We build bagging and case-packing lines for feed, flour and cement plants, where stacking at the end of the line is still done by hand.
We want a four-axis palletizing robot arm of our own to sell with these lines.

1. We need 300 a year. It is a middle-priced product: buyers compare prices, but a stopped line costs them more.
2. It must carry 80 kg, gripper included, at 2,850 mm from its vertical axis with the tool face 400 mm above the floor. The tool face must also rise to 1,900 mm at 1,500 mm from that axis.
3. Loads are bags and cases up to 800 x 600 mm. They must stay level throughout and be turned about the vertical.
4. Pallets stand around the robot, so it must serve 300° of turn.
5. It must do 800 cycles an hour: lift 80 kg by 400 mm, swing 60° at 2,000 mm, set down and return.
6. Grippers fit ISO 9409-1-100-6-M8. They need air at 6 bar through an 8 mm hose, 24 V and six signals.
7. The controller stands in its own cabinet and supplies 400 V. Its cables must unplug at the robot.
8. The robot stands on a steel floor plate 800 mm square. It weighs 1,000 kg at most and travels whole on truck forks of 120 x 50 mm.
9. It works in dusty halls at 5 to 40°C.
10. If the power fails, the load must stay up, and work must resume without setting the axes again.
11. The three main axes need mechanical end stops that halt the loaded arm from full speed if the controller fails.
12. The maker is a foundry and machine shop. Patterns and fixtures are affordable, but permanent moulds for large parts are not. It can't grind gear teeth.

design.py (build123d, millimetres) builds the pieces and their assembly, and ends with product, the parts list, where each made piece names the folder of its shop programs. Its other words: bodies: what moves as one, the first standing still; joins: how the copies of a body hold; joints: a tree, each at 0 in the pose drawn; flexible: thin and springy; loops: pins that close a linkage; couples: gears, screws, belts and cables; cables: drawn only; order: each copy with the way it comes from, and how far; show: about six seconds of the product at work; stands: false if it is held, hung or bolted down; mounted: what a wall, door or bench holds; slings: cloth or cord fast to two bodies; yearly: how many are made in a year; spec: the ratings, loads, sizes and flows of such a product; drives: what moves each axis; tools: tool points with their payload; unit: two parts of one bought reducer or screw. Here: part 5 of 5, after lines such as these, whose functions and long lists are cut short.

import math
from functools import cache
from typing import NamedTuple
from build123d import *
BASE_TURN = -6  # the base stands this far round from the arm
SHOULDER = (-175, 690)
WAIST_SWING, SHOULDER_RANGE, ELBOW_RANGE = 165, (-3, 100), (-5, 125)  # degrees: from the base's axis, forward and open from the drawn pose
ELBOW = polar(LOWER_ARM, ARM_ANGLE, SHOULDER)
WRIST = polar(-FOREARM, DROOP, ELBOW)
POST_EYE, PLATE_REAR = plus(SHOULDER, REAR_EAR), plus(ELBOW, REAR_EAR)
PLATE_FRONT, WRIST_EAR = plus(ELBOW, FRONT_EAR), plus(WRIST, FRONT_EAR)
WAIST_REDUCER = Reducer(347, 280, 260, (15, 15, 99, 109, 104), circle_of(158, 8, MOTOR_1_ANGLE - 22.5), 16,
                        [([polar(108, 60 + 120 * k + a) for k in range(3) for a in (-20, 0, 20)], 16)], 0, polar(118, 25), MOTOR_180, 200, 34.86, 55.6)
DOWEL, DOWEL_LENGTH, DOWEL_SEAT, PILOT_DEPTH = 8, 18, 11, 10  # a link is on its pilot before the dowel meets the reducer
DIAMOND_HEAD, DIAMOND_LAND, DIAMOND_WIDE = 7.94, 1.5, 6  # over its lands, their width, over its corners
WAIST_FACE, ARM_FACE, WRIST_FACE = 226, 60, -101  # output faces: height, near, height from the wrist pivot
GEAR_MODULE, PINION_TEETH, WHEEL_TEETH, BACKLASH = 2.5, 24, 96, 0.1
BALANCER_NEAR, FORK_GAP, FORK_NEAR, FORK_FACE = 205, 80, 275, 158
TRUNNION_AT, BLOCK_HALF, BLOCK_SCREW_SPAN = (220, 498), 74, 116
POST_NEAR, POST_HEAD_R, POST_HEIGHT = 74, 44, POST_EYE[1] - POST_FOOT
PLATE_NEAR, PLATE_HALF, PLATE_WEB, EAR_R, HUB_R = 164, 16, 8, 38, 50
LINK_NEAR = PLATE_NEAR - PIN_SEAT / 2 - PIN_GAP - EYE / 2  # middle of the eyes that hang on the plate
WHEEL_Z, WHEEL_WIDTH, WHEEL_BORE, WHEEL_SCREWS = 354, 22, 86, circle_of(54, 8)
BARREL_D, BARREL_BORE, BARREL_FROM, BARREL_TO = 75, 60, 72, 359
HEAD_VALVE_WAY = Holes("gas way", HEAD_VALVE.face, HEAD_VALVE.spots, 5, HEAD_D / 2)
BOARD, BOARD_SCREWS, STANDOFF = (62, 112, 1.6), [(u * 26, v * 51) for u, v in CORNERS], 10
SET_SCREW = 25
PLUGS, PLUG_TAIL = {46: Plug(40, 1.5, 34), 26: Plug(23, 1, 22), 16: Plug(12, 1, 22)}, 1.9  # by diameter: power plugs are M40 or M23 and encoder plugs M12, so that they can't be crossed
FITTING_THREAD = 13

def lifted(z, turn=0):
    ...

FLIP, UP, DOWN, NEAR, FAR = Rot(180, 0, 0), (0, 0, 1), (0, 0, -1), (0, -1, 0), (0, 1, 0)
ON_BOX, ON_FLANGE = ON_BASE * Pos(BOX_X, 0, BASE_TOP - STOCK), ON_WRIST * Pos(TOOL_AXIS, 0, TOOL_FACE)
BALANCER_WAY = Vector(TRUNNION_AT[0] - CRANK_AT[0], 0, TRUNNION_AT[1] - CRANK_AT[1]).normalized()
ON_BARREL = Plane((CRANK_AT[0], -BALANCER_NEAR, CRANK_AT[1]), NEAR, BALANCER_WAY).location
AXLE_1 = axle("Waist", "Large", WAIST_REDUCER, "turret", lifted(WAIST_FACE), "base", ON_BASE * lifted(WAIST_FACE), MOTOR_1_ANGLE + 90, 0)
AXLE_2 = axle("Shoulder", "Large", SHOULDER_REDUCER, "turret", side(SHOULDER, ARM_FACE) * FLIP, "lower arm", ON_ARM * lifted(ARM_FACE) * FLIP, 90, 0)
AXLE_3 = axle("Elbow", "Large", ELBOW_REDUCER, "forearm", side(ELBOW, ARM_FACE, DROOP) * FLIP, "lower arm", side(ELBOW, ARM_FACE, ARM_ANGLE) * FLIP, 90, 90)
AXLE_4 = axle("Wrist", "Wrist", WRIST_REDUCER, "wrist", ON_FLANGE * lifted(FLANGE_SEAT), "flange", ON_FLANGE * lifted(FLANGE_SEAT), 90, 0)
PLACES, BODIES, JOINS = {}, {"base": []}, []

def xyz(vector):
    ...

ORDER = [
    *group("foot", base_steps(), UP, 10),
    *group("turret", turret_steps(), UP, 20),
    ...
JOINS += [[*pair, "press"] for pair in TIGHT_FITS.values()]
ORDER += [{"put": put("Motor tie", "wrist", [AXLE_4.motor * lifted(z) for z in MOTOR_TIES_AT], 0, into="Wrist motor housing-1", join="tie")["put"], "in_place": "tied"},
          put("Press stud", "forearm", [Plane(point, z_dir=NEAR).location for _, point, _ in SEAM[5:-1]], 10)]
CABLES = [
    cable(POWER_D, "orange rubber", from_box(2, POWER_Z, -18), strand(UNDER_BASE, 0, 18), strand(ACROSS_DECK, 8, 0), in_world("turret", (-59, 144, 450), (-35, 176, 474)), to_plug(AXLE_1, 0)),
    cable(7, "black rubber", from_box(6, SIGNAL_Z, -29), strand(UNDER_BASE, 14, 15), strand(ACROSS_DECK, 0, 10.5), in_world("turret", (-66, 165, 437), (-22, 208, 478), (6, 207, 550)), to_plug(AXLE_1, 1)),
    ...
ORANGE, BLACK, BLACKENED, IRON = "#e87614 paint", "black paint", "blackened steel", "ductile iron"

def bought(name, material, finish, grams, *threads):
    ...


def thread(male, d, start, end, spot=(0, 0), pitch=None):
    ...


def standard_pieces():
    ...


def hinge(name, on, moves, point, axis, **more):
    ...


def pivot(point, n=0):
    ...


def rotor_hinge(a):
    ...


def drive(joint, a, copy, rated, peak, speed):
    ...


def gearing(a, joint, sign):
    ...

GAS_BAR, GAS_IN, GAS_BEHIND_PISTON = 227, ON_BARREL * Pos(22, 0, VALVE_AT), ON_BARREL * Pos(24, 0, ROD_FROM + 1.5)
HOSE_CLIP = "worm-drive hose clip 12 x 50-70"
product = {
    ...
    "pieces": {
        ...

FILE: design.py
        "Burst plug": bought("burst plug 280 bar, M8 x 1 with bonded seal", "steel", BLACKENED, 17, thread(True, 8, 0, -9, pitch=1)),
        "Waist buffer": bought("polyurethane buffer sleeve 34 x 47 x 90, 90 Shore A", "TPU", "#e87614 plastic", 85),
        "Level buffer": bought("polyurethane buffer sleeve 29 x 40 x 104, 90 Shore A", "TPU", "#e87614 plastic", 70),
        "Buffer block": bought("polyurethane crash buffer 54 x 34 x 54, 75 Shore D, on a steel sole", "TPU", "black plastic", 200),
        "Set screw": {"bought": f"ISO4026 M8x{SET_SCREW}", "finish": BLACKENED},

        "Dowel": {"bought": f"ISO2338 {DOWEL}x{DOWEL_LENGTH}"},
        "Diamond pin": bought(f"diamond locating pin {DOWEL} p6 x {DOWEL_LENGTH}, head {DIAMOND_HEAD} with lands of {DIAMOND_LAND}, hardened and ground", "steel", "steel", 5.9),
        "Grease nipple": bought("grease nipple DIN 71412 A M8 x 1", "steel", "zinc steel", 5, thread(True, 8, 0, -5.5, pitch=1)),
        "Drain plug": bought("taper screw plug DIN 906 M12 x 1.5", "steel", BLACKENED, 7, thread(True, 12, 0, -10, pitch=1.5)),
        "Power socket": bought("heavy-duty panel socket size 10B, 12 pins and earth, 690 V 40 A", "aluminium", "grey paint", 190),
        "Signal socket": bought("heavy-duty panel socket size 16B, 72 pins and earth, 250 V 10 A", "aluminium", "grey paint", 240),
        **{f"Motor plug {d}": bought(name, "zinc", "nickel", grams, thread(False, PLUGS[d].thread, 2, 10, pitch=PLUGS[d].pitch))
           for d, name, grams in ((46, "angled power plug M40, 6 poles, 630 V 70 A", 480), (26, "angled power plug M23, 6 poles, 630 V 30 A", 130), (16, "angled encoder plug M12, 8 poles, screened, 30 V 2 A", 40))},
        "Air fitting": bought("bulkhead push-in fitting M14 x 1.5 for 8 mm hose", "brass", "nickel", 24, thread(True, 14, 0, -FITTING_THREAD, pitch=1.5)),
        "Air lock nut": bought("lock nut M14 x 1.5", "brass", "nickel", 3, thread(False, 14, 0, 3, pitch=1.5)),
        "Signal fitting": bought("panel socket M12, 8 poles, 30 V 2 A, M16 x 1.5", "brass", "nickel", 26, thread(True, 16, 0, -FITTING_THREAD, pitch=1.5)),
        "Signal lock nut": bought("lock nut M16 x 1.5", "brass", "nickel", 3, thread(False, 16, 0, 3, pitch=1.5)),
        "Earth lock washer": bought("serrated lock washer DIN 6798 A 6.4", "spring steel", "zinc steel", 0.4),
        "Earth lug": bought("ring terminal DIN 46234 6-6", "copper", "tin", 1.7),
        "Earth nut": {"bought": "ISO4032 M6", "finish": "zinc steel"},
        "Standoff": bought("hexagon standoff M3 x 10", "brass", "brass", 1.6, thread(False, 3, 0, STANDOFF)),
        "Band clamp": {**bought(HOSE_CLIP, "stainless steel", "stainless steel", 14), "flexible": True},
        "Band screw": bought(HOSE_CLIP, "stainless steel", "stainless steel", 14),
        "Hexagon bolt": {"bought": "ISO4017 M12x35", "finish": ORANGE},
        "P-clip 46": bought("P-clip 46 x 15, plastic coated", "steel", "black plastic", 40),
        "P-clip 32": bought("P-clip 32 x 15", "steel", "zinc steel", 24),
        "Clip spacer": bought("spacer sleeve 6.4 x 12 x 4", "steel", "zinc steel", 2.5),
        "Motor tie": bought("cable tie 4.8 x 300", "PA6", "black plastic", 1.9),
        "Press stud": bought("press stud 9 of the cable sleeve", "brass", "nickel", 1),
        **standard_pieces(),
    },
    "bodies": BODIES,
    "joins": JOINS,
    # The level stop holds the forearm under 15 degrees above level. The controller also holds it over 85 below (at 109 the stop's pin would meet the front link), the reach within 2,850 mm and the tool off the floor; here each range stands alone
    "joints": [
        hinge("waist", "base", "turret", (0, 0, WAIST_FACE), UP, range=[BASE_TURN - WAIST_SWING, BASE_TURN + WAIST_SWING]),
        hinge("shoulder", "turret", "lower arm", pivot(SHOULDER, ARM_FACE), NEAR, range=list(SHOULDER_RANGE), after={"elbow": 35}),
        hinge("elbow", "lower arm", "forearm", pivot(ELBOW, ARM_FACE), FAR, range=list(ELBOW_RANGE), after={"shoulder": 75}),
        hinge("wrist pivot", "forearm", "wrist", pivot(WRIST), NEAR),
        hinge("flange", "wrist", "flange", AXLE_4.case.position, UP, range=[-360, 360]),
        hinge("plate pivot", "lower arm", "elbow plate", pivot(ELBOW, PLATE_NEAR), NEAR),
        hinge("rear link pivot", "turret", "rear link", pivot(POST_EYE, POST_NEAR), NEAR),
        hinge("front link pivot", "elbow plate", "front link", pivot(PLATE_FRONT, LINK_NEAR), NEAR),
        hinge("trunnion", "turret", "rod", pivot(TRUNNION_AT, BALANCER_NEAR), NEAR),
        {"name": "balancer", "type": "slide", "on": "rod", "moves": "barrel", "at": xyz((ON_BARREL * lifted(BARREL_TO)).position), "axis": xyz(BALANCER_WAY)},
        hinge("centre gear", "turret", "centre gear", (0, 0, WHEEL_Z), UP),
        *[rotor_hinge(a) for a in (AXLE_1, AXLE_2, AXLE_3, AXLE_4)],
    ],
    "loops": [
        {"between": ["rear link", "elbow plate"], "at": xyz(pivot(PLATE_REAR, LINK_NEAR)), "axis": NEAR},
        {"between": ["front link", "wrist"], "at": xyz(pivot(WRIST_EAR, LINK_NEAR)), "axis": NEAR},
        {"between": ["barrel", "lower arm"], "at": xyz(ON_BARREL.position), "axis": NEAR},
    ],
    "couples": [
        {"follows": "centre gear", "drive": "waist", "ratio": -WAIST_REDUCER.ratio, "between": ["Waist reducer sun-1", "Waist reducer crank-1"], "unit": True},
        {"follows": "waist rotor", "drive": "centre gear", "ratio": -WHEEL_TEETH / PINION_TEETH, "between": ["Waist pinion-1", "Waist wheel-1"]},
        gearing(AXLE_2, "shoulder", -1), gearing(AXLE_3, "elbow", -1), gearing(AXLE_4, "flange", 1),
    ],
    "slings": [["Gaiter-1", "barrel", "rod"]],  # a bellows that folds with the stroke and stops nothing
    # With 80 kg the elbow carries 2,000 N m with the forearm level, and 3,200 while it gathers full speed in half a second.
    # Speeds are those of the drawn-in arm. The controller's load model slows each move, on all three axes together, until reducer 1 is tilted by 8,400 N m at most (of 8,820 allowed),
    # reducer 2 with the balancer's thrust by 6,700 (of 7,056), and the waist holds 2,000 J at most and the shoulder 700. With 80 kg, all at once and in the worst directions, that is:
    #   reach, mm   waist      shoulder   elbow      tilt on reducers 1 and 2, N m    (degrees a second / degrees a second squared)
    #   1,800       100 / 100  50 / 80    70 / 120   8,130 and 6,610
    #   2,200       75 / 70    40 / 50    60 / 90    8,350 and 6,360
    #   2,850       50 / 40    25 / 25    40 / 60    8,360 and 6,470
    # Lifting 400 mm, swinging 60 degrees at 2,000 mm and setting down takes 1.7 s and tilts them by 6,700 and 5,140, which leaves 900 cycles an hour.
    # The waist's peak torque is for an emergency stop, in which both bearings may take twice as much. Until it is zeroed, the robot is jogged at a tenth of its speed and at rated torque.
    "drives": [drive("waist", AXLE_1, 1, 1960, 4900, 129), drive("shoulder", AXLE_2, 2, 3136, 7840, 105), drive("elbow", AXLE_3, 3, 3680, 9200, 111), drive("flange", AXLE_4, 1, 165, 412, 280)],
    "tools": [{"on": "Tool flange-1", "at": xyz(ON_FLANGE.position), "payload_kg": 80}],
    # Supply, all from the controller's cabinet through the two panel sockets:
    # - 400 V three-phase from four servo drives, power socket: motors 1 to 3, 4 x 4 mm2, 16 A rated and 40 A peak; motor 4, 4 x 0.75 mm2, 2 A and 6 A.
    #   A large motor gives 1.78 N m an ampere and sets 322 V against the supply at 3,000 rpm. Its 40 A are the 71 N m of the elbow's peak; the shoulder's takes 32 A and the waist's 25.
    #   Breakers and overload trips are in the cabinet. The earth core of each cable is bonded at the box's M6 earth stud; one of the four is drawn
    #   The two-channel stop circuit and the gates of the fence take the drives' torque off and open the brake relays.
    # - 24 V, 4 A from the brake relays, signal socket: brakes 1 to 3, 1 A each; brake 4, 0.4 A. Each pair joins its power cable in the box, which isn't drawn
    # - 5 V, 0.2 A and a serial pair from each drive's encoder input, signal socket: four 7 mm cables, which also carry the winding's thermistor.
    # - 3.6 V, 0.2 mA from the battery board, behind its fuse: the 4 mm lead, a pair to each encoder's pins in the signal socket; it keeps the count of turns while the power is off.
    # - 24 V, 2 A and six signals from the I/O board, signal socket: the 6 mm cable to the socket on the wrist. Air at 6 bar: the 8 mm hose beside it.
    # With the four screens that is 52 of the signal socket's 72 pins.
    "cables": CABLES,
    "order": ORDER,
    "show": [
        {"move": {"shoulder": 45, "elbow": 22}, "seconds": 1.2},
        {"move": {"shoulder": 25, "elbow": 55}, "seconds": 0.9},
        {"move": {"waist": -120, "flange": 180, "shoulder": 55, "elbow": 95}, "seconds": 2.0},
        {"move": {"shoulder": 78, "elbow": 88}, "seconds": 1.2},
        {"move": {"shoulder": 45, "elbow": 75}, "seconds": 1.2},
        {"move": {"waist": 0, "flange": 0, "shoulder": 0, "elbow": 0}, "seconds": 1.8},
    ],
    "stands": False,
    "mounted": ["Base-1"],
    "spec": {"grams": 850000, "volts": 400, "mates": [["Tool flange-1", "PCD 100"]],
             "loads": [{"on": "Tool flange-1", "newtons": 800, "way": DOWN}, {"in": "Balancer barrel-1", "bar": GAS_BAR}],
             "flows": [{"of": "nitrogen", "bar": GAS_BAR, "in": xyz(GAS_IN.position), "out": xyz(GAS_BEHIND_PISTON.position), "bore": HEAD_VALVE_WAY.d}]},
}
